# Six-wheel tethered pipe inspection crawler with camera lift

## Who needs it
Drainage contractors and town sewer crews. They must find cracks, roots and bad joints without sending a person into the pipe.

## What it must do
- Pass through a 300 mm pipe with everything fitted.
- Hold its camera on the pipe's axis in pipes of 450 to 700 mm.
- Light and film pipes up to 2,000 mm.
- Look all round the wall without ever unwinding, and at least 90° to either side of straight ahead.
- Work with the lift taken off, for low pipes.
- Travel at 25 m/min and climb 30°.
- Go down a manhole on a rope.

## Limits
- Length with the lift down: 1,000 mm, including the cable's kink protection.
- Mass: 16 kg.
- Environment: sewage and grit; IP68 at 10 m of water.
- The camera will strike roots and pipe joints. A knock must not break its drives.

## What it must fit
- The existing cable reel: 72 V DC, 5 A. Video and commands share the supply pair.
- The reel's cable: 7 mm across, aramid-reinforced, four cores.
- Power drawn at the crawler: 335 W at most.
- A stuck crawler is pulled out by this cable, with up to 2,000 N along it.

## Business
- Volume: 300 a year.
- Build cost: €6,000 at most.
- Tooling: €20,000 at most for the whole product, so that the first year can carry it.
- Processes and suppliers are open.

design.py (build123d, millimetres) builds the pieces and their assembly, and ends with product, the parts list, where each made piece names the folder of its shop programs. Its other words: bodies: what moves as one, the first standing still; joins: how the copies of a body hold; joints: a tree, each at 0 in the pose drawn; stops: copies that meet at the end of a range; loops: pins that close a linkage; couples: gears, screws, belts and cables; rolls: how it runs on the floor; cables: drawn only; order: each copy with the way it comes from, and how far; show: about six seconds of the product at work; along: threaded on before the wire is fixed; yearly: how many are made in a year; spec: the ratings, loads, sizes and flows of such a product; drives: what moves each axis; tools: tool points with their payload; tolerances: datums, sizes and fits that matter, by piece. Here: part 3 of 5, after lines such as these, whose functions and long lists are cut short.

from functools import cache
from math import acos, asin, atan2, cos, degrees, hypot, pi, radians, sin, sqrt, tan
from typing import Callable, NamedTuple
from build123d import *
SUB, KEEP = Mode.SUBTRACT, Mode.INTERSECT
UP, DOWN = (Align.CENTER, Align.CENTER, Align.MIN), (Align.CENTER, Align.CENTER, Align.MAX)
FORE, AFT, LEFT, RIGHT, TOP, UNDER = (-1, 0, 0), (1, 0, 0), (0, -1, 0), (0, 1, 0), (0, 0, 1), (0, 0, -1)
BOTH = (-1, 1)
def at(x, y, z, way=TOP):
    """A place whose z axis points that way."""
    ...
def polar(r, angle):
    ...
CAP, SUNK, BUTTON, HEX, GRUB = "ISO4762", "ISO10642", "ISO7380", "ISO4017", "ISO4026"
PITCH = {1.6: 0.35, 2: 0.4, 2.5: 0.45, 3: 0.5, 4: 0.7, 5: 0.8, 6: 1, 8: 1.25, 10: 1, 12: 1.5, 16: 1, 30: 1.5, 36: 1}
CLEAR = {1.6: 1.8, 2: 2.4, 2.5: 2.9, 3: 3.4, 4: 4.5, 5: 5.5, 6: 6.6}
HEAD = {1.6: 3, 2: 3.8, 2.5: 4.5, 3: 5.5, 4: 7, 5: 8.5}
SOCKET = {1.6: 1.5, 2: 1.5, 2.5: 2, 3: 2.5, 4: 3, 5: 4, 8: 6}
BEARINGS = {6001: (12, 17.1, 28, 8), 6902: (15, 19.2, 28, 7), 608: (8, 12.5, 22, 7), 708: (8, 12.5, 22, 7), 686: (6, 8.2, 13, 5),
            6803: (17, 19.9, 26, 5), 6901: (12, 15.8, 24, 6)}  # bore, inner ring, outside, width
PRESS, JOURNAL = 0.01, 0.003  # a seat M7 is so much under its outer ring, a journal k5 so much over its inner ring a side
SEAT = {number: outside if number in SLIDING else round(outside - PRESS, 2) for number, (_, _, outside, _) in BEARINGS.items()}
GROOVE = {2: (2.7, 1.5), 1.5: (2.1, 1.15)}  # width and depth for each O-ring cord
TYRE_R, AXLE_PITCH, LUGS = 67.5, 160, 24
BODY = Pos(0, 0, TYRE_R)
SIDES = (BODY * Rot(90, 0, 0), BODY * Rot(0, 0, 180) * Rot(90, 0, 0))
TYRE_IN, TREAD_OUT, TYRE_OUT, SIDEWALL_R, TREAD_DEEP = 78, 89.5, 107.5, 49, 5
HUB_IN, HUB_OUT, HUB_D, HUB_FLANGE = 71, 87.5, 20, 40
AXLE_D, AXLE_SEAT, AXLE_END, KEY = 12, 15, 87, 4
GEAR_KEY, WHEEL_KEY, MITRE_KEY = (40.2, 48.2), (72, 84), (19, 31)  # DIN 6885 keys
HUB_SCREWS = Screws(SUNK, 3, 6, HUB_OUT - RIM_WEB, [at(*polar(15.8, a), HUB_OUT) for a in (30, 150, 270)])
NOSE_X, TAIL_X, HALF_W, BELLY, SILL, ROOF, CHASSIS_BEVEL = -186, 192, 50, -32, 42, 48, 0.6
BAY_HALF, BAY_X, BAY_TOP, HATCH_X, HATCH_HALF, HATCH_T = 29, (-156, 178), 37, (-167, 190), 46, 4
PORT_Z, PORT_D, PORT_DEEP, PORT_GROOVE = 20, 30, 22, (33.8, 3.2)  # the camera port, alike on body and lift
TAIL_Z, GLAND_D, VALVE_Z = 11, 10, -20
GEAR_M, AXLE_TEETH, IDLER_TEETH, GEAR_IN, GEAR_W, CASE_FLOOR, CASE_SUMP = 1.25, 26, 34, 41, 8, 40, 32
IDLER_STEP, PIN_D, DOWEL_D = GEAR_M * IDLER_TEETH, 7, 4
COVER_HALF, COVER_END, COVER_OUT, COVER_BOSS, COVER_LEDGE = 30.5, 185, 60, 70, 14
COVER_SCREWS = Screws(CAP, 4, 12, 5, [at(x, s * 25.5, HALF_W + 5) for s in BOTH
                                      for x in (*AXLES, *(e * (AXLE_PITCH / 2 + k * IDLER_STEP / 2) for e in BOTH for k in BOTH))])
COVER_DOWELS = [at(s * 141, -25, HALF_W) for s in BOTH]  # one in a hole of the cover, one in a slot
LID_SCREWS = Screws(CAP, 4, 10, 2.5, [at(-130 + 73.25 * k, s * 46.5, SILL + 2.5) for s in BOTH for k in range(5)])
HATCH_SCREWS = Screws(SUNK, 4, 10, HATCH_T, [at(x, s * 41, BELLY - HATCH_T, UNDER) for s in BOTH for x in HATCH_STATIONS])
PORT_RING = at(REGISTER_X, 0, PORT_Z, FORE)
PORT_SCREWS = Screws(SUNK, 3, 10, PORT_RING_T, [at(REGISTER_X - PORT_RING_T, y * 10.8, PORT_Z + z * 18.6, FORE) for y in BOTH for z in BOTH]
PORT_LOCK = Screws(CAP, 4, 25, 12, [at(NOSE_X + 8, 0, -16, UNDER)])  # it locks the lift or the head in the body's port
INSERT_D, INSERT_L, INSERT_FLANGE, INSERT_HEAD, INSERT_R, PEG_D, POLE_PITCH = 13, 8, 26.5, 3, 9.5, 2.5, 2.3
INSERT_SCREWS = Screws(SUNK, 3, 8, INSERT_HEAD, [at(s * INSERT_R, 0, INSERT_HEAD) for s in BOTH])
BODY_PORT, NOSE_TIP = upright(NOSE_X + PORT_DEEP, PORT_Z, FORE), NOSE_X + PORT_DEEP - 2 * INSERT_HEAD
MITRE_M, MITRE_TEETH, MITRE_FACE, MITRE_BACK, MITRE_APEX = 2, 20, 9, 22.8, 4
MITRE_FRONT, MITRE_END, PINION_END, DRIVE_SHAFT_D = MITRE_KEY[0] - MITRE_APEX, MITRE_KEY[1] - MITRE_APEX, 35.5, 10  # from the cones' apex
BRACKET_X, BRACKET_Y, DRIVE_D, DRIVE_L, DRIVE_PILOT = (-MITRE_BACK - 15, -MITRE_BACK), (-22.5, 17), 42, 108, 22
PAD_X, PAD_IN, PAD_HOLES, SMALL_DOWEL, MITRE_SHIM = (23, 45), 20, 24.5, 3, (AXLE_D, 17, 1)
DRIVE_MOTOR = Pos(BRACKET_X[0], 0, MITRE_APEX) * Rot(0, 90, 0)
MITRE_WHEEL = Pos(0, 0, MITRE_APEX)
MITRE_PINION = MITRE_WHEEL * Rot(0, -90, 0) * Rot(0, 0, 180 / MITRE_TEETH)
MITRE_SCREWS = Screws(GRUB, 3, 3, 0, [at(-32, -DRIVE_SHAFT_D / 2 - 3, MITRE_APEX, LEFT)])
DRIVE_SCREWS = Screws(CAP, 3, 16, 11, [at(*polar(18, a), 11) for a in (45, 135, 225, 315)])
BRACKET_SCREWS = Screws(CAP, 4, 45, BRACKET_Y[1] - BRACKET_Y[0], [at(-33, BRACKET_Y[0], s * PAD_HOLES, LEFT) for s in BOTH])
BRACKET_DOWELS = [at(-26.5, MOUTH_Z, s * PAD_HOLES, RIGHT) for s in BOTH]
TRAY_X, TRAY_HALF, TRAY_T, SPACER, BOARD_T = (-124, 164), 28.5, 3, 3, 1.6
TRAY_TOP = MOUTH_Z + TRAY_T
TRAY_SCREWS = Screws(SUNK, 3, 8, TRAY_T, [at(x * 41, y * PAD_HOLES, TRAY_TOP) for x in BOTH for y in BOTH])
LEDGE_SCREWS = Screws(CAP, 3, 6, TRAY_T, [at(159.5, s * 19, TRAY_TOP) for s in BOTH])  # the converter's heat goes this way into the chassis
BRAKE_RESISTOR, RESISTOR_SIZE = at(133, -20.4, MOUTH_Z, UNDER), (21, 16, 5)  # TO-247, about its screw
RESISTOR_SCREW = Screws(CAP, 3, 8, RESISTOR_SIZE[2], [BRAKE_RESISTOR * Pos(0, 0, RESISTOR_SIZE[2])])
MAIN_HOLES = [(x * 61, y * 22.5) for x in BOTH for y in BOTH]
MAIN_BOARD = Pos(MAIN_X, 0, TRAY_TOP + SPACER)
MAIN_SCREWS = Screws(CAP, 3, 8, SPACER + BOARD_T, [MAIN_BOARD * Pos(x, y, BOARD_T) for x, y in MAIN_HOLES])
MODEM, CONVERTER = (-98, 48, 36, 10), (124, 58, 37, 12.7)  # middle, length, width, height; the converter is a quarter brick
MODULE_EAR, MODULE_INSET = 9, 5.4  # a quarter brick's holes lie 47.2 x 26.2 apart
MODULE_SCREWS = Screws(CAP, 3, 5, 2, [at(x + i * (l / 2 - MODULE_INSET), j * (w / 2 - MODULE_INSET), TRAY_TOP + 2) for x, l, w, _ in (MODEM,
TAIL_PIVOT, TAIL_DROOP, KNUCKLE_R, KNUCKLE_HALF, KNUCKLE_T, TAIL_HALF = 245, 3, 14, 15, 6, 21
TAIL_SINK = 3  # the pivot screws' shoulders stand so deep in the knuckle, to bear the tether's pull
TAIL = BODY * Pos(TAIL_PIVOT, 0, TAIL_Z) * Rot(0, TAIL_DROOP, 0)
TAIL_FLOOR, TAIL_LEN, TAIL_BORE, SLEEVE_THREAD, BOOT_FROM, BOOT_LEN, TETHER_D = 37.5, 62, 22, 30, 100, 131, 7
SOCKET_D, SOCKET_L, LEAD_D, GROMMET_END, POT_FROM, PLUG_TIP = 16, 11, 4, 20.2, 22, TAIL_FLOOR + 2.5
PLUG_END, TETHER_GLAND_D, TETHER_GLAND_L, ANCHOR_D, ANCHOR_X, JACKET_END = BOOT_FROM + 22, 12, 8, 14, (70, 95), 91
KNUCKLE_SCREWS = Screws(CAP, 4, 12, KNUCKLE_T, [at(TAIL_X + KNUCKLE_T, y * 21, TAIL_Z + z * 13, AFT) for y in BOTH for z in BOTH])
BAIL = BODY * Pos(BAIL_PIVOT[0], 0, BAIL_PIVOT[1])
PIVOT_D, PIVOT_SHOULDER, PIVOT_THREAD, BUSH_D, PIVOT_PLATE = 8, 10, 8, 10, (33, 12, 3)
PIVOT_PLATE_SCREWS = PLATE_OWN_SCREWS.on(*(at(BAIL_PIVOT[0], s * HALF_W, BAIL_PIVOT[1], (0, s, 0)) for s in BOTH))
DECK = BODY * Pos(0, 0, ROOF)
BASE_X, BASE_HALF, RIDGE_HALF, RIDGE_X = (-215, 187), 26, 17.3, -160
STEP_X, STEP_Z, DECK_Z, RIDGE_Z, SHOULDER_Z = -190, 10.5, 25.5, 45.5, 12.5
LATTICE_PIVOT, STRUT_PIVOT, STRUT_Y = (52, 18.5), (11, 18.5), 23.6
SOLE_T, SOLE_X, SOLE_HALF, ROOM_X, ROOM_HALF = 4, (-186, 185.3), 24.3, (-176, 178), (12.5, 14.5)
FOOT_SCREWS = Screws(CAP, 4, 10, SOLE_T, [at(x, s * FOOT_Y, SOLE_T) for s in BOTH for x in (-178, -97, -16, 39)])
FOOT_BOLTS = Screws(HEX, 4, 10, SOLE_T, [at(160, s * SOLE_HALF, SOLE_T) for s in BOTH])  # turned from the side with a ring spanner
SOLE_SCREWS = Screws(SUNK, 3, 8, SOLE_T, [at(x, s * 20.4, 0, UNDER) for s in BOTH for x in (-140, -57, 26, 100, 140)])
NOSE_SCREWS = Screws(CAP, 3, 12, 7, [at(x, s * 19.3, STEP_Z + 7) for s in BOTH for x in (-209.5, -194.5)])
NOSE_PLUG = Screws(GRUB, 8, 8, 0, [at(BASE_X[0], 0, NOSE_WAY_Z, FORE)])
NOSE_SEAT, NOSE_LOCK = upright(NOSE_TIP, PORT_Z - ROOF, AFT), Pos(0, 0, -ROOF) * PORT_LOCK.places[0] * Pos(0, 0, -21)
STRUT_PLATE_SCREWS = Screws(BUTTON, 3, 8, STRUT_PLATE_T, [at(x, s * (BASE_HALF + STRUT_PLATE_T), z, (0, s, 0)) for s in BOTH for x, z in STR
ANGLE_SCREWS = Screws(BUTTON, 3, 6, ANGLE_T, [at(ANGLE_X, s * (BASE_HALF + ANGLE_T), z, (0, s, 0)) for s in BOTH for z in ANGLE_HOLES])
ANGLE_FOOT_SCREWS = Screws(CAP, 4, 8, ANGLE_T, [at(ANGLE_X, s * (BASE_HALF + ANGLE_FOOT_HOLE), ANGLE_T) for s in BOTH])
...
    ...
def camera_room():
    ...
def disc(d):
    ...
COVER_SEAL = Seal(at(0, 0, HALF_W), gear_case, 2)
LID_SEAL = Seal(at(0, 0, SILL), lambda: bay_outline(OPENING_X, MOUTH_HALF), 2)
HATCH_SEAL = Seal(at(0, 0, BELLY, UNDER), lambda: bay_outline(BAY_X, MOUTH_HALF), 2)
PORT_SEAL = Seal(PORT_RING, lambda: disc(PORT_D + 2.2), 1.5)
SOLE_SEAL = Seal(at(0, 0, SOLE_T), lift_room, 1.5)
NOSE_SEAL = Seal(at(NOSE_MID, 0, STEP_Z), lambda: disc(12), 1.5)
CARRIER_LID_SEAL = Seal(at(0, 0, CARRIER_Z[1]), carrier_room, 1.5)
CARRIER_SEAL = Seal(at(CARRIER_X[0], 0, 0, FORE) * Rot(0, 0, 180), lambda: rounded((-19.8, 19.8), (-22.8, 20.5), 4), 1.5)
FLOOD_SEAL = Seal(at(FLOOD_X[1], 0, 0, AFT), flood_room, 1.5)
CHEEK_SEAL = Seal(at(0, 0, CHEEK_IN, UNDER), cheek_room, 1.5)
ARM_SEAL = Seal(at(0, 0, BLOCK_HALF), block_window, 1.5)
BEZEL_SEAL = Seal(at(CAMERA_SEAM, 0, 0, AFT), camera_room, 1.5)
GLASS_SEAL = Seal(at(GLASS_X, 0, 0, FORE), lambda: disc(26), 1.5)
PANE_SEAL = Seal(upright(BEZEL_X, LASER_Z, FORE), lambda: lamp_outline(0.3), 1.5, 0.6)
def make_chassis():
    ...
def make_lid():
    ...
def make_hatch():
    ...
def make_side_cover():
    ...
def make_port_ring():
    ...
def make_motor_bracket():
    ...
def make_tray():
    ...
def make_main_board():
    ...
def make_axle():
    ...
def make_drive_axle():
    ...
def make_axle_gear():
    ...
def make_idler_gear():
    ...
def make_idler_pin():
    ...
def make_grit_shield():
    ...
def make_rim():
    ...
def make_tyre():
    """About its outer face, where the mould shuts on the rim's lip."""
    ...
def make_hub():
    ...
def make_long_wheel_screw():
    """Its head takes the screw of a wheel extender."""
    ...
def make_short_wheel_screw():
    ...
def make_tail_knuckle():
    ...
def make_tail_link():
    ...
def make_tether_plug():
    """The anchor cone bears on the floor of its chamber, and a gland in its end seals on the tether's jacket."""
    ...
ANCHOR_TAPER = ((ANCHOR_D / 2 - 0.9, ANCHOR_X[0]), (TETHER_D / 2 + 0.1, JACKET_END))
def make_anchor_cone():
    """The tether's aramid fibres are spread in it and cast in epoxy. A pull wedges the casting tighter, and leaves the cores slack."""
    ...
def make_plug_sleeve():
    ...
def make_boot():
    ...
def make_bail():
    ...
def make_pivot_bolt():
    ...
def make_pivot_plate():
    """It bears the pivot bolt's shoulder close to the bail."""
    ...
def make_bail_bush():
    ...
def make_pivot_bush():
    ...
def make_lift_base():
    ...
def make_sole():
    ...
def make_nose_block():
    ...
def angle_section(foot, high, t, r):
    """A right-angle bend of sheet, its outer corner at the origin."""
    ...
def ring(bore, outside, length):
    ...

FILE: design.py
def make_collar():
    seam, spigot, r, seat = BLOCK_X[1], BLOCK_BORE / 2 - 0.04, COLLAR_D / 2, (ROLL_BORE - PRESS) / 2
    chamber, bore, (root, start, end) = FINE_M * (ROLL_TEETH / 2 + 1) + 0.3, ROLL_SEAL_D / 2 + 0.1, ROLL_GROOVE
    lip, floor, shoulder = seam - 6, ROLL_SEATS[0] - ROLL_W, ROLL_SHOULDER / 2
    with BuildPart() as part:
        turned((bore, COLLAR_X), (r - 1, COLLAR_X), (r, COLLAR_X - 1), (r, seam), (spigot, seam), (spigot, seam - 1.5), (spigot - 1.1, seam - 1.5), (spigot - 1.1, seam - 3.5),
               (spigot, seam - 3.5), (spigot, lip + 0.5), (spigot - 0.4, lip), (ROLL_PLATE_D / 2, lip), (ROLL_PLATE_D / 2, ROLL_FACE), (chamber, ROLL_FACE),
               (chamber, floor), (seat, floor), (seat, ROLL_SEATS[0]), (shoulder, ROLL_SEATS[0]), (shoulder, ROLL_SEATS[0] + 0.5), (bore, ROLL_SEATS[0] + 0.5),
               (bore, end), (root / 2, end), (root / 2, start), (bore, start), axis=Axis.X)
        prism(Plane.YZ, tapered_slot((0, 8, 3.75), (0, ROLL_Z, 3.75)), lip, floor, SUB)
        holes([ROLL_BUSH], PINION_BUSH[1], BUSH_HOLE)
        holes([ROLL_DOWEL], 2, 5.6)
        clear_for(COLLAR_SCREWS)
        for head in (p.position for p in COLLAR_SCREWS.places):
            prism(Plane.YZ, tapered_slot((head.Y, head.Z, 2.6), (1.2 * head.Y, 1.2 * head.Z, 2.6)), head.X, 0, SUB)
        taps_for(ROLL_PLATE_SCREWS)
        taps_for(HEAD_BOARD_SCREWS)
    return part.part


def make_roll_plate():
    """Its boss slides over the front bearing, and has a flat under the motor."""
    r, x, seat, boss, end = ROLL_PLATE_D / 2 - 0.01, ROLL_FACE, ROLL_BORE / 2, ROLL_BOSS_D / 2, CLIP_X - 1.5
    with BuildPart() as part:
        turned((seat + 0.3, x), (r - 0.4, x), (r, x - 0.4), (r, ROLL_PLATE_X), (boss, ROLL_PLATE_X), (boss, end), (ROLL_SHOULDER / 2, end), (ROLL_SHOULDER / 2, CLIP_X),
               (seat, CLIP_X), (seat, x - 0.3), axis=Axis.X)
        slab((end, ROLL_PLATE_X), (-boss, boss), (ROLL_Z - SMALL_MOTOR[1] / 2 - 0.1, boss + 1), mode=SUB)
        holes([ROLL_MOTOR * Pos(0, 0, ROLL_PLATE_T)], SMALL_PILOT, ROLL_PLATE_T)
        holes([ROLL_DOWEL * Pos(0, 0, ROLL_PLATE_T)], 2.02, ROLL_PLATE_T)
        clear_for(ROLL_MOTOR_SCREWS.on(ROLL_MOTOR), sunk=4)
        clear_for(ROLL_PLATE_SCREWS)
        clear_for(HEAD_BOARD_SCREWS)
    return part.part


def head_board_outline():
    with BuildSketch() as sketch:
        Circle(HEAD_BOARD_R)
        add(profile((-30, HEAD_BOARD_TOP), (30, HEAD_BOARD_TOP), (30, 30), (-30, 30)), mode=SUB)
        add(rounded((-7, 7), (ROLL_Z - 6.5, 30), 1.5), mode=SUB)
        Circle(DRIVE_TUBE_D / 2 + 0.1, mode=SUB)
    return sketch.sketch


def make_drive_tube():
    """It turns the slip ring's rotor with the fork, and guards the wires."""
    with BuildPart() as part:
        ring(SLIP_ROTOR_D + 0.1, DRIVE_TUBE_D, SLIP_RING_X - 0.4 - BOARD_BACK)
    return part.part


def make_head_board():
    with BuildPart() as part:
        prism(Plane.XY, head_board_outline(), 0, BOARD_T)
        holes([at(x, y, BOARD_T) for x, y in HEAD_BOARD_HOLES], 2.7, BOARD_T)
    return part.part


def fine_gear(teeth, bore, start=0):
    prism(Plane.XY, gear_outline(FINE_M, teeth, 0.05), start, start + FINE_W)
    holes([at(0, 0, start + FINE_W)], bore, FINE_W)

def flat_bore(d, flat, turn=0):
    """For a shaft with one flat, which lies that far from the axis."""
    with BuildSketch() as sketch:
        Circle(d / 2)
        add(Rot(0, 0, turn) * profile((-d, -flat), (d, -flat), (d, -d), (-d, -d)), mode=SUB)
    return sketch.sketch


def pinion_bore():
    return flat_bore(3, 1)


def make_pinion():
    """Its hub runs in the pinion bush."""
    with BuildPart() as part:
        prism(Plane.XY, gear_outline(FINE_M, PINION_TEETH, 0.05), 0, FINE_W)
        prism(Plane.XY, disc(PINION_BUSH[0] - 0.04), FINE_W, PINION_L)
        chamfer(part.edges().group_by(Axis.Z)[-1], 0.2)
        prism(Plane.XY, pinion_bore(), 0, PINION_L, SUB)
    return part.part


def make_plain_bush(bore, outside, length):
    with BuildPart() as part:
        ring(bore, outside + 0.02, length)
        chamfer(part.edges().group_by(Axis.Z)[0].sort_by(SortBy.RADIUS)[-1], 0.15 * (outside - bore))
    return part.part


def make_roll_gear():
    """Its hub is the spacer between the bearings' inner rings."""
    with BuildPart() as part:
        ring(ROLL_CLUTCH[1], 18.8, ROLL_SEATS[0] - ROLL_W - ROLL_SEATS[1] - 0.05)
        fine_gear(ROLL_TEETH, ROLL_CLUTCH[1], ROLL_TEETH_FROM)
    return part.part


def make_tilt_idler():
    with BuildPart() as part:
        fine_gear(TILT_IDLER_TEETH, POST_D)
    return part.part


def make_tilt_gear():
    with BuildPart() as part:
        fine_gear(TILT_TEETH, TILT_CLUTCH[1])
    return part.part


def make_fork_block():
    x0, x1 = BLOCK_X
    crown = [(BLOCK_HALF, CHEEK_HALF), (19, BLOCK_TOP, 12), (-19, BLOCK_TOP, 12), (-BLOCK_HALF, CHEEK_HALF)]
    ridge = [(x1, BLOCK_TOP, 3), (x0 + 6, BLOCK_TOP, 3), (x0, CHEEK_HALF)]
    whole = lambda top: profile(*top, *((u, -z, *r) for u, z, *r in top[::-1]))
    with BuildPart() as part:
        prism(Plane.YZ, whole(crown), x0, x1)
        prism(Plane.XZ, whole(ridge), -BLOCK_HALF, BLOCK_HALF, KEEP)
        seats([at(x1, 0, 0, AFT)], BLOCK_BORE, x1 - BLOCK_FLOOR, 0.6)
        for side in FORK_SIDES:
            prism(Plane(side), block_window(), BLOCK_HALF - 4, BLOCK_HALF, SUB)
            groove(ARM_SEAL._replace(place=side * ARM_SEAL.place))
            taps_for(CHEEK_SCREWS.on(side))
            holes([side * p for p in FORK_DOWELS], 2, 5.1)
        taps_for(COLLAR_SCREWS)
    return part.part


def make_fork_arm():
    """The left one's post carries the tilt idler."""
    x, wide, long = LEAD_SLOT
    with BuildPart() as part:
        prism(Plane.XY, cheek_outline(), BLOCK_HALF, CHEEK_IN)
        prism(Plane.XY, Pos(CAP_X, 0) * disc(POST_D - 0.06), CHEEK_IN, CHEEK_ROOM - 0.2)
        chamfer(part.edges().group_by(Axis.Z)[-1], 0.5)
        holes([at(CAP_X, 0, CHEEK_ROOM)], 6.5, CHEEK_ROOM - CHEEK_IN)
        seats([at(TILT_X, 0, BLOCK_HALF, UNDER)], TRUNNION_D, ARM_T, 0.3)
        holes([at(PINION_X, 0, CHEEK_IN)], SMALL_PILOT, ARM_T)
        slab((x - wide / 2, x + wide / 2), (-long / 2, long / 2), (BLOCK_HALF, CHEEK_IN), 1.6, SUB)
        holes([p * Pos(0, 0, ARM_T) for p in FORK_DOWELS], 2.02, ARM_T)
        clear_for(TILT_MOTOR_SCREWS.on(TILT_MOTOR), sunk=3)
        clear_for(CHEEK_SCREWS)
        taps_for(CHEEK_NOSE_SCREWS, through=ARM_T)
    return part.part


def make_cheek():
    rear = BLOCK_X[1]
    with BuildPart() as part:
        prism(Plane.XY, cheek_outline(), CHEEK_IN, CHEEK_OUT)
        turned((0, CHEEK_X - 1), (CHEEK_R, CHEEK_X - 1), (CHEEK_R, rear + 1), (0, rear + 1), axis=Axis.X, mode=KEEP)
        prism(Plane.XZ, profile((CHEEK_X - 1, CHEEK_NOSE), (*CHEEK_RAMP[0], 5), CHEEK_RAMP[1], (CHEEK_X - 1, CHEEK_OUT + 1)), -40, 40, SUB)
        prism(Plane.XZ, profile(*CHEEK_HEEL, (rear + 1, CHEEK_FLAT)), -40, 40, SUB)
        prism(Plane.XZ, profile(*CHEEK_BEVEL, (CHEEK_X, CHEEK_NOSE)), -40, 40, SUB)
        prism(Plane.XZ, profile(CHEEK_SLOPE[0], (*CHEEK_SLOPE[1], 5), (rear + 1, CHEEK_FLAT), (rear + 1, CHEEK_OUT)), -40, 40, SUB)
        holes([at(CAP_X, 0, CHEEK_OUT)], CAP_D + 1.4, CHEEK_OUT - CHEEK_FLAT)
        with Locations((CHEEK_BOSS, 0, CHEEK_FLAT)):
            Cylinder(6, 0.8, align=UP)
        prism(Plane.XY, cheek_room(), CHEEK_IN, CHEEK_ROOM, SUB)
        prism(Plane.XY, Pos(CAP_X, 0) * disc(6), CHEEK_IN + 0.5, CHEEK_ROOM)
        inside = lambda x: [at(x, 0, CHEEK_ROOM, UNDER)]
        seats(inside(TILT_X), SEAT[686], TRUNNION_BEARING + 5.05 - CHEEK_ROOM, 0.3)
        holes(inside(TILT_X), 9.5, 5.8)
        holes([TILT_BUSH], PINION_BUSH[1], BUSH_HOLE)
        holes([p * Pos(0, 0, ARM_T) * Rot(180, 0, 0) for p in FORK_DOWELS], 2.02, 3.2)
        holes([at(*HEAD_VALVE, CHEEK_FLAT)], 6, CHEEK_FLAT - CHEEK_ROOM)
        groove(CHEEK_SEAL)
        clear_for(CHEEK_SCREWS, sunk=8)
        clear_for(CHEEK_NOSE_SCREWS, sunk=3)
        taps_for(CAP_SCREW)
    return part.part


def make_cheek_cap():
    with BuildPart() as part:
        turned((0, 0), (CAP_D / 2, 0), (CAP_D / 2, CAP_T - 1), (CAP_D / 2 - 1, CAP_T), (0, CAP_T))
        clear_for(CAP_SCREW.seen_from(Pos(CAP_X, 0, CHEEK_FLAT)))
    return part.part


def make_trunnion():
    r, seat, out = TRUNNION_D / 2 - 0.04, TRUNNION_SEAT, CAMERA_HALF
    slot = lambda z: ((r, z - 1), (r - 1.1, z - 1), (r - 1.1, z + 1), (r, z + 1))
    with BuildPart() as part:
        turned((0, seat - 5), (r - 0.4, seat - 5), (r, seat - 4.5), *slot(seat - 2.5), (r, seat), (TRUNNION_FLANGE / 2 - 0.05, seat), (TRUNNION_FLANGE / 2 - 0.05, out), (r, out),
               *slot(BLOCK_HALF + ARM_T / 2), (r, CHEEK_IN + 0.5), (TILT_CLUTCH[0] / 2, CHEEK_IN + 0.5), (TILT_CLUTCH[0] / 2, 35.6), (3.6, 36),
               (3 + JOURNAL, 36), (3 + JOURNAL, 40.6), (2.7, 41), (0, 41))
        holes([at(0, 0, seat - 5, UNDER)], 4.5, 15.4)
        holes([at(5, 0, FINE_IN + 1.8, AFT)], 3, 5)
        clear_for(TRUNNION_SCREWS, sunk=2)
    return part.part


def make_camera_shell():
    rear = CAMERA_X[1]
    with BuildPart() as part:
        prism(Plane.YZ, camera_section(), CAMERA_SEAM, rear)
        prism(Plane.XZ, profile((CAMERA_SEAM, -40), (rear, -40, 15), (rear, 40, 15), (CAMERA_SEAM, 40)), -30, 30, KEEP)
        prism(Plane.YZ, camera_room(), CAMERA_SEAM, rear - 5, SUB)
        slab((-3, 25), (-6.5, 6.5), (CAMERA_R - 5, CAMERA_R), 2.2, SUB)
        for side in FORK_SIDES:
            holes([side * Pos(0, 0, CAMERA_HALF)], TRUNNION_FLANGE, CAMERA_HALF - TRUNNION_SEAT)
            seats([side * Pos(0, 0, TRUNNION_SEAT)], TRUNNION_D, 7, 0.3)
            taps_for(TRUNNION_SCREWS.on(side))
        taps_for(BEZEL_SCREWS)
    return part.part


def make_camera_bezel():
    with BuildPart() as part:
        prism(Plane.YZ, camera_section(), BEZEL_X - BEZEL_RIM, CAMERA_SEAM)
        prism(Plane.YZ, disc(2 * PANE_R + 0.3), BEZEL_X - BEZEL_RIM, BEZEL_X, SUB)
        prism(Plane.YZ, camera_room(), BEZEL_FLOOR, CAMERA_SEAM, SUB)
        mouth = [at(BEZEL_X, 0, 0, FORE)]
        holes(mouth, WINDOW_THREAD, GLASS_X - BEZEL_X - 1.7)
        holes(mouth, WINDOW_THREAD - PITCH[WINDOW_THREAD], GLASS_X - BEZEL_X)
        holes(mouth, 26, BEZEL_FLOOR - BEZEL_X)
        for board in LAMP_BOARDS:
            prism(Plane(board), lamp_outline(0.3), 0, 5, SUB)
            holes([board], 6.05, BEZEL_FLOOR - LAMP_FLOOR)
            holes([board * Pos(*LAMP_WAY)], 5.2, BEZEL_FLOOR - LAMP_FLOOR)
        for seal in (BEZEL_SEAL, GLASS_SEAL, *(PANE_SEAL._replace(place=Rot(a, 0, 0) * PANE_SEAL.place) for a in (0, 180))):
            groove(seal)
        clear_for(BEZEL_SCREWS, sunk=7)
        taps_for(PANE_SCREWS)
        taps_for(CRADLE_SCREWS)
    return part.part


def make_lamp_pane():
    """It stands back from the bezel's rim, which meets the fork block just past each end of the tilt.
    Its seals and the fill air bow it by 0.13 once it has crept, of the 0.35 by which the seals are squeezed."""
    with BuildPart() as part:
        prism(Plane.YZ, camera_section(PANE_R), CAMERA_X[0], BEZEL_X)
        chamfer(part.edges().group_by(Axis.X)[0], 0.8)
        holes([at(CAMERA_X[0], 0, 0, FORE)], WINDOW_THREAD + 0.4, PANE_T)
        stepped(PANE_SCREWS.places, (2.6, -2), (2.6, 0), (CLEAR[2.5] / 2, 0), (CLEAR[2.5] / 2, PANE_SCREWS.grip))
    return part.part


def make_lamp_board():
    with BuildPart() as part:
        prism(Plane.XY, lamp_outline(), 0, 1)
        holes([at(0, 0, 1)], 6.2, 1)
    return part.part


def make_window_ring():
    r, face, glass = WINDOW_THREAD / 2, CAMERA_X[0], GLASS_X - 3
    with BuildPart() as part:
        turned((17, face - 1), (19, face - 1), (19.5, face - 0.5), (19.5, face - 0.1), (r - 0.7, face - 0.1), (r - 0.7, BEZEL_X), (r, BEZEL_X), (r, glass - 1.2),
               (r - 0.7, glass - 0.5), (r - 0.7, glass), (14.5, glass), (14.5, glass - 1), axis=Axis.X)
        for s in BOTH:
            slab((face - 1, face - 0.4), sorted((s * 15, s * 20)), (-1.1, 1.1), mode=SUB)
    return part.part


def make_cradle():
    with BuildPart() as part:
        prism(Plane.XZ, Pos(BEZEL_FLOOR, CRADLE_Z) * Rot(0, 0, -90) * angle_section(CRADLE_DROP, CRADLE_L, CRADLE_T, CRADLE_T), -CRADLE_W / 2, CRADLE_W / 2)
        holes([at(BEZEL_FLOOR + CRADLE_T, 0, -LASER_Z, AFT)], 5, CRADLE_T)
        clear_for(CRADLE_SCREWS)
        clear_for(ZOOM_SCREWS)
    return part.part


# ======== Bought parts

def socket(across, top, deep):
    with BuildSketch(Plane.XY.offset(top)) as hexagon:
        RegularPolygon(across / 2, 6, major_radius=False)
    extrude(hexagon.sketch, -deep, mode=SUB)


def shank(d, length):
    return (0, -length), (0.38 * d, -length), (d / 2, 0.12 * d - length)


@cache
def make_screw(standard, d, length):
    r, head = d / 2, HEAD.get(d, 0) / 2
    with BuildPart() as part:
        if standard == CAP:
            turned(*shank(d, length), (r, 0), (head, 0), (head, 0.9 * d), (head - 0.08 * d, d), (0, d))
            socket(SOCKET[d], d, 0.55 * d)
        elif standard == SUNK:
            turned(*shank(d, length), (r, -0.62 * d), (1.12 * d, 0), (0, 0))
            socket(0.63 * d, 0, 0.44 * d)
        elif standard == BUTTON:
            turned(*shank(d, length), (r, 0), (0.95 * d, 0), (0.95 * d, 0.1 * d), (0.74 * d, 0.38 * d), (0.42 * d, 0.55 * d), (0, 0.55 * d))
            socket(d - 1, 0.55 * d, 0.33 * d)
        elif standard == HEX:
            turned(*shank(d, length), (r, 0), (0, 0))
            with BuildSketch():
                RegularPolygon(head, 6, major_radius=False)
            extrude(amount=0.7 * d)
        else:
            turned(*shank(d, length), (r, 0), (0, 0))
            socket(d / 2, 0, 0.39 * length)
    return part.part


SHOULDER_SCREWS = {"Strut": (5, 9, 4, 4.5), "Lattice": (6, 5, 5, LATTICE_STAND + 7), "Tail": (6, 6 + TAIL_SINK, 5, 7)}  # shoulder and thread, each across and long


def make_shoulder_screw(d, length, thread, thread_length):
    """The shoulder seats at z = 0."""
    r, head, top = d / 2 - 0.015, d / 2 + 2, length + d / 2 + 1.5
    with BuildPart() as part:
        turned(*shank(thread, thread_length), (thread / 2, 0), (r, 0), (r, length), (head, length), (head, top - 0.5), (head - 0.5, top), (0, top))
        socket(d / 2, top, 2.4)
    return part.part


def make_dowel(d, length):
    with BuildPart() as part:
        turned((0, 0), (0.4 * d, 0), (d / 2, 0.1 * d), (d / 2, length - 0.1 * d), (0.4 * d, length), (0, length))
    return part.part


def make_key(length):
    """DIN 6885 A, along z from 0, its underside at x = 0."""
    with BuildPart() as part:
        with BuildSketch(Plane.YZ):
            with Locations((0, length / 2)):
                SlotOverall(length, KEY, rotation=90)
        extrude(amount=KEY)
    return part.part


def make_square_key(length):
    """DIN 6885 B."""
    with BuildPart() as part:
        slab((0, KEY), (-KEY / 2, KEY / 2), (0, length))
    return part.part


def raceway(number, out=0):
    """Where a bearing's rings part; the balls are not drawn. In the angular contact bearing it leans at the contact angle."""
    _, inner, _, width = BEARINGS[number]
    r = inner / 2 + out
    if number != 708:
        return [(r, 0), (r, width)]
    rise = (width - 4) * tan(radians(25))
    return [(r, 0), (r, 2), (r + rise, width - 2), (r + rise, width)]


def make_inner_ring(number):
    bore, _, _, width = BEARINGS[number]
    with BuildPart() as part:
        turned((bore / 2, 0), *raceway(number), (bore / 2, width))
    return part.part


def make_outer_ring(number):
    _, _, outside, width = BEARINGS[number]
    r = outside / 2
    with BuildPart() as part:
        turned((r - 0.3, 0), (r, 0.3), (r, width - 0.3), (r - 0.3, width), *raceway(number, 0.3)[::-1])
    return part.part


def make_shaft_seal(shaft, outside, width):
    """DIN 3760 with two opposed lips, one for the water outside and one for the air inside; lips and rim are drawn as they are before fitting."""
    r, lip, rim, web = shaft / 2, shaft / 2 - 0.25, outside / 2 + 0.1, width / 2 - 0.6
    half = [(rim - 0.3, 0), (outside / 2 - 1.2, 0), (outside / 2 - 1.2, web), (r + 1.4, web), (r + 1.4, 0.3), (r + 0.3, 0.3), (lip, 0.9), (lip, 1.4), (r + 0.5, web)]
    with BuildPart() as part:
        turned((rim, 0.5), *half, *((x, width - z) for x, z in half[::-1]), (rim, width - 0.5))
    return part.part


def make_x_ring(shaft, root, cord):
    """Four lips, which seal both ways; it is drawn in the middle of its groove."""
    r, half = (shaft + root) / 4, cord / 2
    corners = [(half, half), (half - 0.4, half), (0, half - 0.3), (0.4 - half, half), (-half, half), (-half, half - 0.4), (0.3 - half, 0), (-half, 0.4 - half)]
    with BuildPart() as part:
        turned(*((r + s * x, s * z) for s in BOTH for x, z in corners))
    return part.part


def make_o_ring(bore, cord):
    with BuildPart() as part:
        Torus((bore + cord) / 2, cord / 2)
    return part.part


def seal_path(seal):
    return grown(seal.outline(), seal.land + GROOVE[seal.cord][0] / 2).outer_wire()


def make_face_seal(seal):
    """An O-ring as it lies in its groove."""
    path = seal_path(seal)
    with BuildPart() as part:
        if len(path.edges()) <= 2:
            Torus(path.edges()[0].radius, seal.cord / 2)
        else:
            sweep(Plane(path @ 0, z_dir=path % 0) * disc(seal.cord), path)
    return part.part


def make_circlip():
    with BuildPart() as part:
        ring(14.3, 17.2, 1)
        slab((-9, 0), (-0.5, 0.5), (0, 1), mode=SUB)
    return part.part


def make_mitre_circlip():
    with BuildPart() as part:
        ring(11.5, 14.9, 1)
        slab((-9, -4.6), (-3.6, 3.6), (0, 1), 1.5)
        holes([at(0, 0, 1)], 11.5, 1)
        holes([at(-7.4, s * 2, 1) for s in BOTH], 1.7, 1)
        slab((-10, 0), (-0.5, 0.5), (0, 1), mode=SUB)
    return part.part


def make_shim(bore, outside, thickness):
    with BuildPart() as part:
        ring(bore + 0.1, outside, thickness)
    return part.part


def make_tolerance_ring(shaft, bore, width):
    # Its waves are drawn as a plain wall that stands a little into shaft and hub
    with BuildPart() as part:
        ring(shaft - 0.04, bore + 0.06, width)
        slab((-bore, 0), (-0.5, 0.5), (0, width), mode=SUB)
    return part.part


def make_spacer(bore, length):
    with BuildPart() as part:
        ring(bore, bore + 2.3, length)
    return part.part


def make_buffer():
    with BuildPart() as part:
        turned((0, -2), (4.6, -2), (5.5, 0), (0, 0))
    return part.part


def make_grommet():
    with BuildPart() as part:
        turned((LEAD_D / 2 + 0.8, 0), (4.7, 0), (4.7, 5.4), (4.3, 6), (LEAD_D / 2 - 0.1, 6), (LEAD_D / 2 - 0.1, 2))
    return part.part


def make_cable_bush():
    with BuildPart() as part:
        turned((1.6, 0), (2.4, 0), (2.65, 0.5), (2.65, 2.5), (2.4, 3), (1.6, 3))
    return part.part


def make_gland(d, bore):
    r, cap, top = d / 2, 0.55 * d + 1.8, 2 * d - 2
    with BuildPart() as part:
        turned((bore / 2, -r - 2), (r, -r - 2), (r, 0), (r + 0.2, 0), (r + 0.2, 5.5), (cap, 5.5), (cap - 0.05, top - 6), (cap - 0.4, top - 4.9), (r + 0.2, top), (bore / 2, top))
        with BuildSketch():
            RegularPolygon(r + 1.5, 6, major_radius=False)
            Circle(bore / 2, mode=SUB)
        extrude(amount=3.5)
    return part.part


def make_fill_valve():
    with BuildPart() as part:
        turned(*shank(8, 8), (4, 0), (4, 11), (3.4, 12), (0, 12))
        with BuildSketch():
            RegularPolygon(5.5, 6, major_radius=False)
        extrude(amount=4)
    return part.part


def make_head_valve():
    with BuildPart() as part:
        turned(*shank(6, 4), (3, 0), (6, 0), (6, 2), (5.4, 2.6), (0, 2.6))
        slab((-6, 6), (-0.6, 0.6), (1.6, 2.6), mode=SUB)
    return part.part


def insert_body():
    turned((0, -INSERT_L), (INSERT_D / 2 - 0.5, -INSERT_L), (INSERT_D / 2, 0.5 - INSERT_L), (INSERT_D / 2, 0), (INSERT_FLANGE / 2, 0), (INSERT_FLANGE / 2, INSERT_HEAD), (0, INSERT_HEAD))
    with Locations((0, INSERT_R, 0)):
        Cylinder(PEG_D / 2, 2, align=DOWN)
    clear_for(INSERT_SCREWS)
    holes([at(0, 5.2, INSERT_HEAD)], 1, INSERT_HEAD + INSERT_L)  # the fill air passes here


POLES = [(POLE_PITCH * (i + j / 2), POLE_PITCH * j * sin(radians(60))) for i in range(-2, 3) for j in range(-2, 3) if abs(i + j) <= 2]


def make_contact_insert():
    """The half with the spring pins, drawn pushed in."""
    with BuildPart() as part:
        insert_body()
        holes([at(x, y, INSERT_HEAD) for x, y in POLES], 1.6, 1)
        with Locations(*((x, y, INSERT_HEAD) for x, y in POLES)):
            Cylinder(0.5, 1, align=DOWN)
        holes([at(0, -INSERT_R, INSERT_HEAD)], PEG_D, INSERT_HEAD)
    return part.part


def make_pad_insert():
    with BuildPart() as part:
        insert_body()
        holes([at(x, y, INSERT_HEAD) for x, y in POLES], 1.8, 0.2)
        with Locations(*((x, y, INSERT_HEAD) for x, y in POLES)):
            Cylinder(0.8, 0.2, align=DOWN)
        with Locations((0, -INSERT_R, INSERT_HEAD)):
            Cone(1, 0.8, 2.5, align=UP)
    return part.part


TETHER_POLES = [polar(3.2, a) for a in (45, 135, 225, 315)]


def make_tail_socket():
    """The dead half of the tether's connector. The key in its shell enters 3 mm before the pins."""
    with BuildPart() as part:
        turned((0, -8), (7.4, -8), (8, -7.4), (8, 0), (10, 0), (10, 2), (7.9, 2), (7.9, SOCKET_L), (6.3, SOCKET_L), (6.3, 2), (0, 2))
        slab((-1.2, 1.2), (5.1, 6.5), (2, SOCKET_L))
        with Locations(*((x, y, 2) for x, y in TETHER_POLES)):
            Cylinder(0.75, SOCKET_L - 5, align=UP)
    return part.part


def make_plug_insert():
    """The live half: its sockets lie 3 mm deep in holes that no finger enters."""
    nose = SOCKET_L - 2
    with BuildPart() as part:
        turned((0, 0), (5.8, 0), (6.25, 0.5), (6.25, nose), (SOCKET_D / 2 - 0.03, nose), (SOCKET_D / 2 - 0.03, nose + 8), (0, nose + 8))
        slab((-1.25, 1.25), (5, 6.5), (0, nose), mode=SUB)
        holes([at(x, y, 0, UNDER) for x, y in TETHER_POLES], 1.6, nose - 1)
    return part.part


def make_potting():
    with BuildPart() as part:
        core = (SOCKET_D - PITCH[SOCKET_D]) / 2
        turned((LEAD_D / 2, GROMMET_END), (3, GROMMET_END), (3, POT_FROM), (core, POT_FROM), (core, TAIL_FLOOR - 8), (LEAD_D / 2, TAIL_FLOOR - 8), axis=Axis.X)
    return part.part


def make_anchor_resin():
    # The fibres in it are not drawn
    with BuildPart() as part:
        turned(*ANCHOR_TAPER, (LEAD_D / 2, JACKET_END), (LEAD_D / 2, ANCHOR_X[0]), axis=Axis.X)
    return part.part


def mitre_teeth(bore, *hub):
    """The pitch cone's apex is the origin; hub: its outline behind the back face."""
    r, lean = MITRE_M * MITRE_TEETH / 2, cos(radians(45))
    virtual, corners = MITRE_TEETH / lean, []
    for k in range(MITRE_TEETH):
        for side, heights in ((-1, (-1.25, 0, 1)), (1, (1, 0, -1.25))):
            for h in (MITRE_M * h for h in heights):
                corners.append(polar((r + h * lean) / (r - h * lean), k * 360 / MITRE_TEETH + side * flank(MITRE_M, virtual, r / lean + h, 0.1) / lean))
    toe, back = 2 * (r - MITRE_FACE * lean), MITRE_BACK - 0.5  # radius plus height is the same all over a back cone
    add(Solid.make_loft([Wire.make_polygon([(x * z, y * z, z) for x, y in corners]) for z in (12, PINION_END + 1)], ruled=True))
    turned((bore / 2, MITRE_FRONT), (toe - MITRE_FRONT, MITRE_FRONT), (toe - 12.4, 12.4), (2 * r - 18.2, 18.2), (2 * r - back, back), *hub, (bore / 2, hub[-1][1]), mode=KEEP)


def make_mitre_gear():
    with BuildPart() as part:
        mitre_teeth(AXLE_D, (10.5, MITRE_BACK - 0.5), (10.5, MITRE_END))
        keyway(AXLE_D, KEY, 12, MITRE_END)
    return part.part


def make_mitre_pinion():
    """Its long hub runs in the bracket's bearing, which takes the mesh's load off the gearhead."""
    r = BEARINGS[6803][0] / 2
    with BuildPart() as part:
        mitre_teeth(DRIVE_SHAFT_D, (9.8, MITRE_BACK - 0.5), (9.8, MITRE_BACK), (r + JOURNAL, MITRE_BACK), (r + JOURNAL, MITRE_BACK + 5.5), (r - 0.2, MITRE_BACK + 6), (r - 0.2, PINION_END))
        keyway(DRIVE_SHAFT_D, 3, 12, PINION_END)
        holes([MITRE_PINION.inverse() * MITRE_SCREWS.places[0] * Pos(0, 0, 1)], MITRE_SCREWS.d, 5)
    return part.part


def make_gearmotor(d, length, pilot, shaft, screws):
    """The case: gearhead, motor and encoder, below its front face."""
    head, encoder = 0.42 * length, 0.86 * length
    with BuildPart() as part:
        turned((0, -length), (0.45 * d, -length), (0.45 * d, -encoder), (0.48 * d, -encoder), (0.48 * d, -head), (d / 2, -head), (d / 2, 0), (pilot / 2 - 0.02, 0),
               (pilot / 2 - 0.02, 1), (shaft / 2 + 0.05, 1), (shaft / 2 + 0.05, -2 * shaft - 0.1), (0, -2 * shaft - 0.1))
        holes([p * Pos(0, 0, -screws.grip) for p in screws.places], screws.d, screws.length - screws.grip + 1.5)
    return part.part


def output_shaft(d, length):
    turned((0, -2 * d), (d / 2, -2 * d), (d / 2, length - 0.3), (d / 2 - 0.3, length), (0, length))


def make_drive_output():
    with BuildPart() as part:
        output_shaft(DRIVE_SHAFT_D - 0.01, 22)
        slab((3, DRIVE_SHAFT_D / 2 + 1.2), (-1.5, 1.5), (3, 21))
    return part.part


def make_lift_output():
    d, thick, length = LIFT_TANG
    end = END_T + length + 0.3
    with BuildPart() as part:
        output_shaft(d, end)
        for s in BOTH:
            slab((-d, d), sorted((s * thick / 2, s * d)), (end - length, end), mode=SUB)
    return part.part


def make_arm_magnet():
    with BuildPart() as part:
        ring(*MAGNET)
    return part.part


def make_arm_sensor():
    length, width, height = SENSOR_SIZE
    with BuildPart() as part:
        slab((-length / 2, length / 2), (-width / 2, width / 2), (0, SENSOR_FOOT), 1)
        slab((-length / 4, length / 4), (-width / 2, width / 2), (SENSOR_FOOT, height))
        holes(SENSOR_SCREWS.places, CLEAR[SENSOR_SCREWS.d], SENSOR_FOOT)
    return part.part


def make_head_motor():
    """N20: gearbox, motor and encoder, below its front face."""
    wide, thick, length = SMALL_MOTOR
    with BuildPart() as part:
        slab((-wide / 2, wide / 2), (-thick / 2, thick / 2), (-length, 0), 0.5)
        turned((0, -length), (wide / 2, -length), (wide / 2, -9), (wide, -9), (wide, 0), (0, 0), mode=KEEP)
        turned((0, 0), (SMALL_PILOT / 2 - 0.02, 0), (SMALL_PILOT / 2 - 0.02, 0.7), (0, 0.7))
        holes([at(0, 0, 1)], 3.1, 7.1)
        holes([p * Pos(0, 0, -ROLL_MOTOR_SCREWS.grip) for p in ROLL_MOTOR_SCREWS.places], ROLL_MOTOR_SCREWS.d, 3.3)
    return part.part


def make_head_output():
    with BuildPart() as part:
        output_shaft(2.97, 10.2)
        slab((-2, 2), (-2, -0.985), (3.2, 10.2), mode=SUB)
    return part.part


def strut_eye(z):
    prism(Plane.YZ, Pos(0, z) * disc(9), -STRUT_EYE_W / 2, STRUT_EYE_W / 2)
    holes([at(STRUT_D, 0, z, AFT)], 6, 2 * STRUT_D)


def make_strut_bush():
    with BuildPart() as part:
        ring(5.04, 6.06, 4)
    return part.part


def make_strut_rod():
    with BuildPart() as part:
        turned((0, 3.5), (STRUT_ROD / 2, 3.5), (STRUT_ROD / 2, 120), (0, 120))
        slab((-STRUT_EYE_W / 2, STRUT_EYE_W / 2), (-3.2, 3.2), (0, 10), 0.6)
        strut_eye(0)
    return part.part


def make_strut_tube():
    """Its eye is the origin."""
    r, bore = STRUT_D / 2, STRUT_ROD / 2 + 0.03
    with BuildPart() as part:
        turned((0, -3.5), (2, -3.5), (2, -9), (r - 2, -10), (r, -12), (r, 12.5 - STRUT_TUBE), (r - 0.7, 11.5 - STRUT_TUBE), (r, 10.5 - STRUT_TUBE), (r, 2 - STRUT_TUBE),
               (r - 1.5, -STRUT_TUBE), (bore, -STRUT_TUBE), (bore, -40), (0, -40))
        strut_eye(0)
    return part.part


def make_module(length, width, height):
    """A potted unit on a base plate."""
    with BuildPart() as part:
        slab((-length / 2, length / 2), (-width / 2, width / 2), (0, 2), 2)
        slab((MODULE_EAR - length / 2, length / 2 - MODULE_EAR), (-width / 2, width / 2), (2, height), 2)
        holes([at(i * (length / 2 - MODULE_INSET), j * (width / 2 - MODULE_INSET), 2) for i in BOTH for j in BOTH], CLEAR[3], 2)
    return part.part


def make_brake_resistor():
    length, width, height = RESISTOR_SIZE
    with BuildPart() as part:
        slab((6 - length, 6), (-width / 2, width / 2), (0, height), 0.5)
        holes([at(0, 0, height)], 3.6, height)
    return part.part


def make_terminal_block():
    _, length, width, height = TERMINALS
    with BuildPart() as part:
        slab((-length / 2, length / 2), (-width / 2, width / 2), (0, height), 1)
    return part.part


def make_rear_camera():
    with BuildPart() as part:
        turned((0, -22), (7, -22), (7, -9), (8, -8), (8, 0), (8.5, 0), (8.5, 1.15), (10.6, 1.15), (10.6, 0), (12, 0), (12, 2.4), (11.4, 3), (6, 3), (6, 2.2), (0, 2.2))
    return part.part


def make_lens():
    with BuildPart() as part:
        turned((0, 0), (LENS_D / 2, 0), (LENS_D / 2, -2), (9, -2), (7.6, -6.5), (3.5, -12.5), (0, -12.5))
    return part.part


def make_slip_ring_stator():
    with BuildPart() as part:
        turned((SLIP_ROTOR_D / 2 + 0.05, 0), (SLIP_RING_D / 2, 0), (SLIP_RING_D / 2, 18), (0, 18), (0, 15.1), (SLIP_ROTOR_D / 2 + 0.05, 15.1))
    return part.part


def make_slip_ring_rotor():
    with BuildPart() as part:
        turned((0, -SLIP_STUB), (SLIP_ROTOR_D / 2, -SLIP_STUB), (SLIP_ROTOR_D / 2, 15), (0, 15))
    return part.part


def make_window():
    with BuildPart() as part:
        Cylinder(17, 3, align=UP)
    return part.part


def make_zoom_block():
    length, width, height = ZOOM
    with BuildPart() as part:
        prism(Plane.YZ, rounded((-width / 2, width / 2), (-height / 2, height / 2), 3), ZOOM_X, ZOOM_X + length)
        turned((0, GLASS_X + 2), (9, GLASS_X + 2), (10, GLASS_X + 1), (12, GLASS_X + 1), (12, ZOOM_X), (0, ZOOM_X), axis=Axis.X)
        holes([p * Pos(0, 0, -CRADLE_T) for p in ZOOM_SCREWS.places], 2, 5)
    return part.part


def make_laser():
    with BuildPart() as part:
        turned((0, 0), (3, 0), (3, 10.5), (1.5, 10.5), (1.5, 9.5), (0, 9.5))
    return part.part


# ======== Where the pieces go

HANDS = ("left", "right")
WHEELS = {f"{hand} {place}": side * Pos(x * s, 0, 0) for place, x in (("drive", 0), ("front wheel", -AXLE_PITCH), ("rear wheel", AXLE_PITCH))
          for hand, side, s in zip(HANDS, SIDES, (1, -1))}
HUBS = list(WHEELS.values())
IDLER_PLACES = [side * Pos(s * (AXLE_PITCH / 2 + k * IDLER_STEP) * flip, 0, GEAR_IN) * Rot(0, 0, abs(k) * 180 / IDLER_TEETH)
                for side, flip in zip(SIDES, (1, -1)) for s in BOTH for k in (-1, 0, 1)]  # from the middle axle outward
MITRE_WHEELS, MITRE_PINIONS = ([side * gear for side in SIDES] for gear in (MITRE_WHEEL, MITRE_PINION))
ACROSS = (Rot(180, 0, 0), Location())  # left and right in a link's frame
CHEEKS = [HEAD_AT * side for side in FORK_SIDES]
TRUNNIONS = [CAMERA * side for side in FORK_SIDES]


def pair(frame, x, y, z):
    """Left and right, each pointing outward."""
    return [frame * at(x, s * y, z, (0, s, 0)) for s in BOTH]

BAIL_PIVOTS, TOP_PIVOTS = pair(BAIL, 0, HALF_W, 0), pair(HEAD_AT, TOP_PIVOT[0], BASE_HALF, TOP_PIVOT[1])
LATTICE_PIVOTS = [p for hand in zip(pair(DECK, LATTICE_PIVOT[0], BASE_HALF, LATTICE_PIVOT[1]), pair(HEAD_AT, LOW_PIVOT[0], BASE_HALF, LOW_PIVOT[1])) for p in hand]
LATTICE_SEATS = [p * Pos(0, 0, LATTICE_STAND) for p in LATTICE_PIVOTS]
STRUT_EYES = [strut * at(-2, 0, z, AFT) for strut in STRUTS for z in (0, STRUT_L)]
STRUT_TOPS = [ARM * at(*STRUT_EYE, s * LINK_IN, (0, 0, -s)) for s in BOTH]
INSERTS = (BODY * BODY_PORT, DECK * NOSE_SEAT, HEAD_AT * CARRIER_PORT, HEAD_AT * SPINDLE_SEAT)
GLANDS = (BODY * at(BAY_X[1], 0, TAIL_Z, FORE), DECK * LIFT_GLAND, HEAD_AT * CARRIER_GLAND)
WORM_BEARINGS = [DECK * at(WORM_SEATS[0], 0, WORM_Z, AFT), DECK * at(WORM_SEATS[1] + BEARINGS[708][3], 0, WORM_Z, FORE)]  # face to face
ROLL_BEARINGS = [HEAD_AT * at(x, 0, 0, FORE) for x in ROLL_SEATS]
SLIP_RING = HEAD_AT * at(SLIP_RING_X, 0, 0, AFT)
HEAD_MOTORS = (HEAD_AT * ROLL_MOTOR, CHEEKS[0] * TILT_MOTOR)
LAMP_PLACES = [HEAD_AT * at(FLOOD_X[0], y, z, FORE) for y, z in LAMPS]

SCREWS = {
    "Cover screw": COVER_SCREWS.on(*SIDES), "Lid screw": LID_SCREWS.on(BODY), "Hatch screw": HATCH_SCREWS.on(BODY), "Port screw": PORT_SCREWS.on(BODY),
    "Hub screw": HUB_SCREWS.on(*HUBS), "Mitre set screw": MITRE_SCREWS.on(*SIDES), "Drive motor screw": DRIVE_SCREWS.on(*(s * DRIVE_MOTOR for s in SIDES)),
    "Bracket screw": BRACKET_SCREWS.on(*SIDES), "Tray screw": TRAY_SCREWS.on(BODY), "Ledge screw": LEDGE_SCREWS.on(BODY),
    "Main board screw": MAIN_SCREWS.on(BODY), "Module screw": MODULE_SCREWS.on(BODY), "Resistor screw": RESISTOR_SCREW.on(BODY),
    "Insert screw": INSERT_SCREWS.on(*INSERTS), "Port lock screw": PORT_LOCK.on(BODY), "Pivot plate screw": PIVOT_PLATE_SCREWS.on(BODY),
    "Knuckle screw": KNUCKLE_SCREWS.on(BODY), "Foot screw": FOOT_SCREWS.on(DECK), "Foot bolt": FOOT_BOLTS.on(DECK), "Sole screw": SOLE_SCREWS.on(DECK),
    "Nose screw": NOSE_SCREWS.on(DECK), "Way plug": NOSE_PLUG.on(DECK), "Strut plate screw": STRUT_PLATE_SCREWS.on(DECK), "Angle screw": ANGLE_SCREWS.on(DECK),
    "Angle foot screw": ANGLE_FOOT_SCREWS.on(DECK), "Frame screw": FRAME_SCREWS.on(DECK), "Frame plate screw": END_SCREWS.on(DECK * MOTOR_PLATE, DECK * END_PLATE),
    "Lift motor screw": LIFT_MOTOR_SCREWS.on(DECK * LIFT_MOTOR), "Arm sensor screw": SENSOR_SCREWS.on(DECK * ARM_SENSOR), "Back plate screw": BACK_SCREWS.on(ARM * BACK),
    "Cross bar screw": BAR_SCREWS.on(ARM), "Shaft screw": SHAFT_SCREWS.on(ARM), "Carrier lid screw": CARRIER_LID_SCREWS.on(HEAD_AT), "Ear screw": EAR_SCREWS.on(HEAD_AT),
    "Floodlight screw": FLOOD_SCREWS.on(HEAD_AT), "Floodlight back screw": FLOOD_BACK_SCREWS.on(HEAD_AT), "Floodlight mount screw": FLOOD_MOUNT_SCREWS.on(HEAD_AT),
    "Latch bar screw": LATCH_SCREWS.on(HEAD_AT), "Lock screw": LOCK_SCREW.on(HEAD_AT), "Roll motor screw": ROLL_MOTOR_SCREWS.on(HEAD_MOTORS[0]),
    "Tilt motor screw": TILT_MOTOR_SCREWS.on(HEAD_MOTORS[1]), "Collar screw": COLLAR_SCREWS.on(HEAD_AT), "Roll plate screw": ROLL_PLATE_SCREWS.on(HEAD_AT),
    "Head board screw": HEAD_BOARD_SCREWS.on(HEAD_AT), "Cheek screw": CHEEK_SCREWS.on(*CHEEKS), "Cheek nose screw": CHEEK_NOSE_SCREWS.on(*CHEEKS),
    "Cap screw": CAP_SCREW.on(*CHEEKS), "Trunnion screw": TRUNNION_SCREWS.on(*TRUNNIONS), "Bezel screw": BEZEL_SCREWS.on(CAMERA),
    "Pane screw": PANE_SCREWS.on(CAMERA), "Cradle screw": CRADLE_SCREWS.on(CAMERA), "Zoom screw": ZOOM_SCREWS.on(CAMERA)}
SEALS = {
    "Cover seal": (COVER_SEAL, SIDES), "Lid seal": (LID_SEAL, [BODY]), "Hatch seal": (HATCH_SEAL, [BODY]), "Port face seal": (PORT_SEAL, [BODY]),
    "Sole seal": (SOLE_SEAL, [DECK]), "Nose seal": (NOSE_SEAL, [DECK]),
    "Carrier lid seal": (CARRIER_LID_SEAL, [HEAD_AT]), "Carrier seal": (CARRIER_SEAL, [HEAD_AT]), "Floodlight seal": (FLOOD_SEAL, [HEAD_AT]),
    "Cheek seal": (CHEEK_SEAL, CHEEKS), "Arm seal": (ARM_SEAL, CHEEKS), "Bezel seal": (BEZEL_SEAL, [CAMERA]), "Window seal": (GLASS_SEAL, [CAMERA]),
    "Pane seal": (PANE_SEAL, [CAMERA, CAMERA * Rot(180, 0, 0)])}
RINGS = {"Port ring seal": (29.5, 2.5), "Lens seal": (19, 1.5), "Plug seal": (19.5, 1.5), "Collar seal": (49.5, 1.5), "Trunnion seal": (7.5, 1.5), "Rear camera seal": (17.5, 1.5)}


def copies(piece, places, z=0):
    return [place * Pos(0, 0, z) * piece for place in places]


def screws(name):
    return copies(make_screw(*SCREWS[name][:3]), SCREWS[name].places)


def seals(name):
    seal, frames = SEALS[name]
    return copies(make_face_seal(seal), [frame * seated(seal) for frame in frames])


def keys(make, seat, frames):
    return copies(make(seat[1] - seat[0]), [frame * Pos(AXLE_D / 2 - 0.6 * KEY, 0, seat[0]) for frame in frames])


if __name__ == "__main__":
    assembly = Compound(children=[
        BODY * make_chassis(),  # Chassis-1
        BODY * make_lid(),  # Lid-1
        BODY * make_hatch(),  # Hatch-1
        *copies(make_side_cover(), SIDES),  # Side cover
        *copies(make_dowel(DOWEL_D, 10), [side * p for side in SIDES for p in COVER_DOWELS], -6),  # Dowel
        BODY * PORT_RING * make_port_ring(),  # Port ring-1
        *copies(make_o_ring(*RINGS["Port ring seal"]), [BODY * PORT_RING, HEAD_AT * at(SPIGOT_X, 0, 0, FORE)], PORT_GROOVE[1] / 2),  # Port ring seal
        *copies(make_contact_insert(), INSERTS[::2]),  # Contact insert
        *copies(make_pad_insert(), INSERTS[1::2]),  # Pad insert
        *copies(make_gland(GLAND_D, 5.5), GLANDS),  # Gland
        BODY * at(TAIL_X, 0, VALVE_Z, AFT) * make_fill_valve(),  # Fill valve-1

        *copies(make_motor_bracket(), SIDES),  # Motor bracket
        *copies(make_dowel(SMALL_DOWEL, 8), [side * p for side in SIDES for p in BRACKET_DOWELS], -9),  # Bracket dowel
        *copies(make_gearmotor(DRIVE_D, DRIVE_L, DRIVE_PILOT, DRIVE_SHAFT_D, DRIVE_SCREWS), [side * DRIVE_MOTOR for side in SIDES]),  # Drive motor
        *copies(make_drive_output(), [p * Pos(0, 0, -BRACKET_X[0]) * Rot(180, 0, 0) for p in MITRE_PINIONS]),  # Drive motor shaft
        *copies(make_mitre_pinion(), MITRE_PINIONS),  # Mitre pinion
        *copies(make_inner_ring(6803), MITRE_PINIONS, MITRE_BACK),  # Pinion bearing inner
        *copies(make_outer_ring(6803), MITRE_PINIONS, MITRE_BACK),  # Pinion bearing outer
        *copies(make_mitre_gear(), MITRE_WHEELS),  # Mitre gear
        *keys(make_square_key, MITRE_KEY, SIDES),  # Mitre key
        *copies(make_shim(*MITRE_SHIM), SIDES, MITRE_KEY[1]),  # Mitre shim
        *copies(make_mitre_circlip(), SIDES, MITRE_KEY[0] - 1),  # Mitre circlip
        BODY * make_tray(),  # Tray-1
        BODY * BRAKE_RESISTOR * make_brake_resistor(),  # Brake resistor-1
        BODY * MAIN_BOARD * make_main_board(),  # Main board-1
        *copies(make_spacer(3.2, SPACER), [BODY * MAIN_BOARD * Pos(x, y) for x, y in MAIN_HOLES], -SPACER),  # Main board spacer
        BODY * Pos(MODEM[0], 0, TRAY_TOP) * make_module(*MODEM[1:]),  # Modem-1
        BODY * Pos(CONVERTER[0], 0, TRAY_TOP) * make_module(*CONVERTER[1:]),  # Converter-1

        *copies(make_drive_axle(), HUBS[:2]),  # Drive axle
        *copies(make_axle(), HUBS[2:]),  # Axle
        *copies(make_axle_gear(), HUBS),  # Axle gear
        *keys(make_square_key, GEAR_KEY, HUBS),  # Gear key
        *keys(make_key, WHEEL_KEY, HUBS),  # Wheel key
        *copies(make_inner_ring(6001), HUBS, CASE_FLOOR - BEARINGS[6001][3]),  # Chassis bearing inner
        *copies(make_outer_ring(6001), HUBS, CASE_FLOOR - BEARINGS[6001][3]),  # Chassis bearing outer
        *copies(make_inner_ring(6902), HUBS, GEAR_IN + GEAR_W + 2),  # Cover bearing inner
        *copies(make_outer_ring(6902), HUBS, GEAR_IN + GEAR_W + 2),  # Cover bearing outer
        *copies(make_shaft_seal(AXLE_SEAT, 24, 7), HUBS, COVER_BOSS - 9.5),  # Axle seal
        *copies(make_grit_shield(), HUBS, COVER_BOSS - 2.5),  # Grit shield
        *copies(make_idler_gear(), IDLER_PLACES),  # Idler gear
        *copies(make_inner_ring(608), IDLER_PLACES, 1),  # Idler bearing inner
        *copies(make_outer_ring(608), IDLER_PLACES, 1),  # Idler bearing outer
        *copies(make_idler_pin(), IDLER_PLACES, GEAR_W),  # Idler pin
        *copies(make_hub(), HUBS),  # Hub
        *copies(make_rim(), HUBS),  # Rim
        *copies(make_tyre(), HUBS, TYRE_OUT),  # Tyre
        *copies(make_short_wheel_screw(), HUBS[:2], HUB_OUT),  # Short wheel screw
        *copies(make_long_wheel_screw(), HUBS[2:], HUB_OUT),  # Long wheel screw

        BODY * make_tail_knuckle(),  # Tail knuckle-1
        TAIL * make_tail_link(),  # Tail link-1
        *copies(make_shoulder_screw(*SHOULDER_SCREWS["Tail"]), pair(BODY, TAIL_PIVOT, KNUCKLE_HALF - TAIL_SINK, TAIL_Z)),  # Tail shoulder screw
        TAIL * at(GROMMET_END - 6, 0, 0, AFT) * make_grommet(),  # Grommet-1
        TAIL * make_potting(),  # Potting-1
        TAIL * at(TAIL_FLOOR, 0, 0, AFT) * make_tail_socket(),  # Tail socket-1
        TAIL * at(PLUG_TIP, 0, 0, AFT) * make_plug_insert(),  # Plug insert-1
        TAIL * make_tether_plug(),  # Tether plug-1
        TAIL * make_anchor_cone(),  # Anchor cone-1
        TAIL * make_anchor_resin(),  # Anchor resin-1
        TAIL * at(PLUG_END, 0, 0, AFT) * make_gland(TETHER_GLAND_D, TETHER_D),  # Tether gland-1
        TAIL * at(PLUG_TIP + 4, 0, 0, AFT) * make_o_ring(*RINGS["Plug seal"]),  # Plug seal-1
        TAIL * make_plug_sleeve(),  # Plug sleeve-1
        TAIL * at(BOOT_FROM, 0, 0, AFT) * make_boot(),  # Boot-1
        BAIL * make_bail(),  # Bail-1
        *copies(make_pivot_plate(), BAIL_PIVOTS),  # Pivot plate
        *copies(make_bail_bush(), BAIL_PIVOTS, PIVOT_PLATE[2]),  # Bail bush
        *copies(make_pivot_bush(), TOP_PIVOTS),  # Pivot bush
        *copies(make_pivot_bolt(), BAIL_PIVOTS + TOP_PIVOTS),  # Pivot bolt

        DECK * make_lift_base(),  # Lift base-1
        DECK * make_sole(),  # Sole-1
        DECK * make_nose_block(),  # Nose block-1
        *copies(make_buffer(), [DECK * at(p.position.X, p.position.Y, DECK_Z, UNDER) for p in NOSE_SCREWS.places]),  # Buffer
        DECK * Pos(TERMINALS[0], 0, SOLE_T) * make_terminal_block(),  # Terminal block-1
        DECK * REAR_CAMERA * make_rear_camera(),  # Rear camera-1
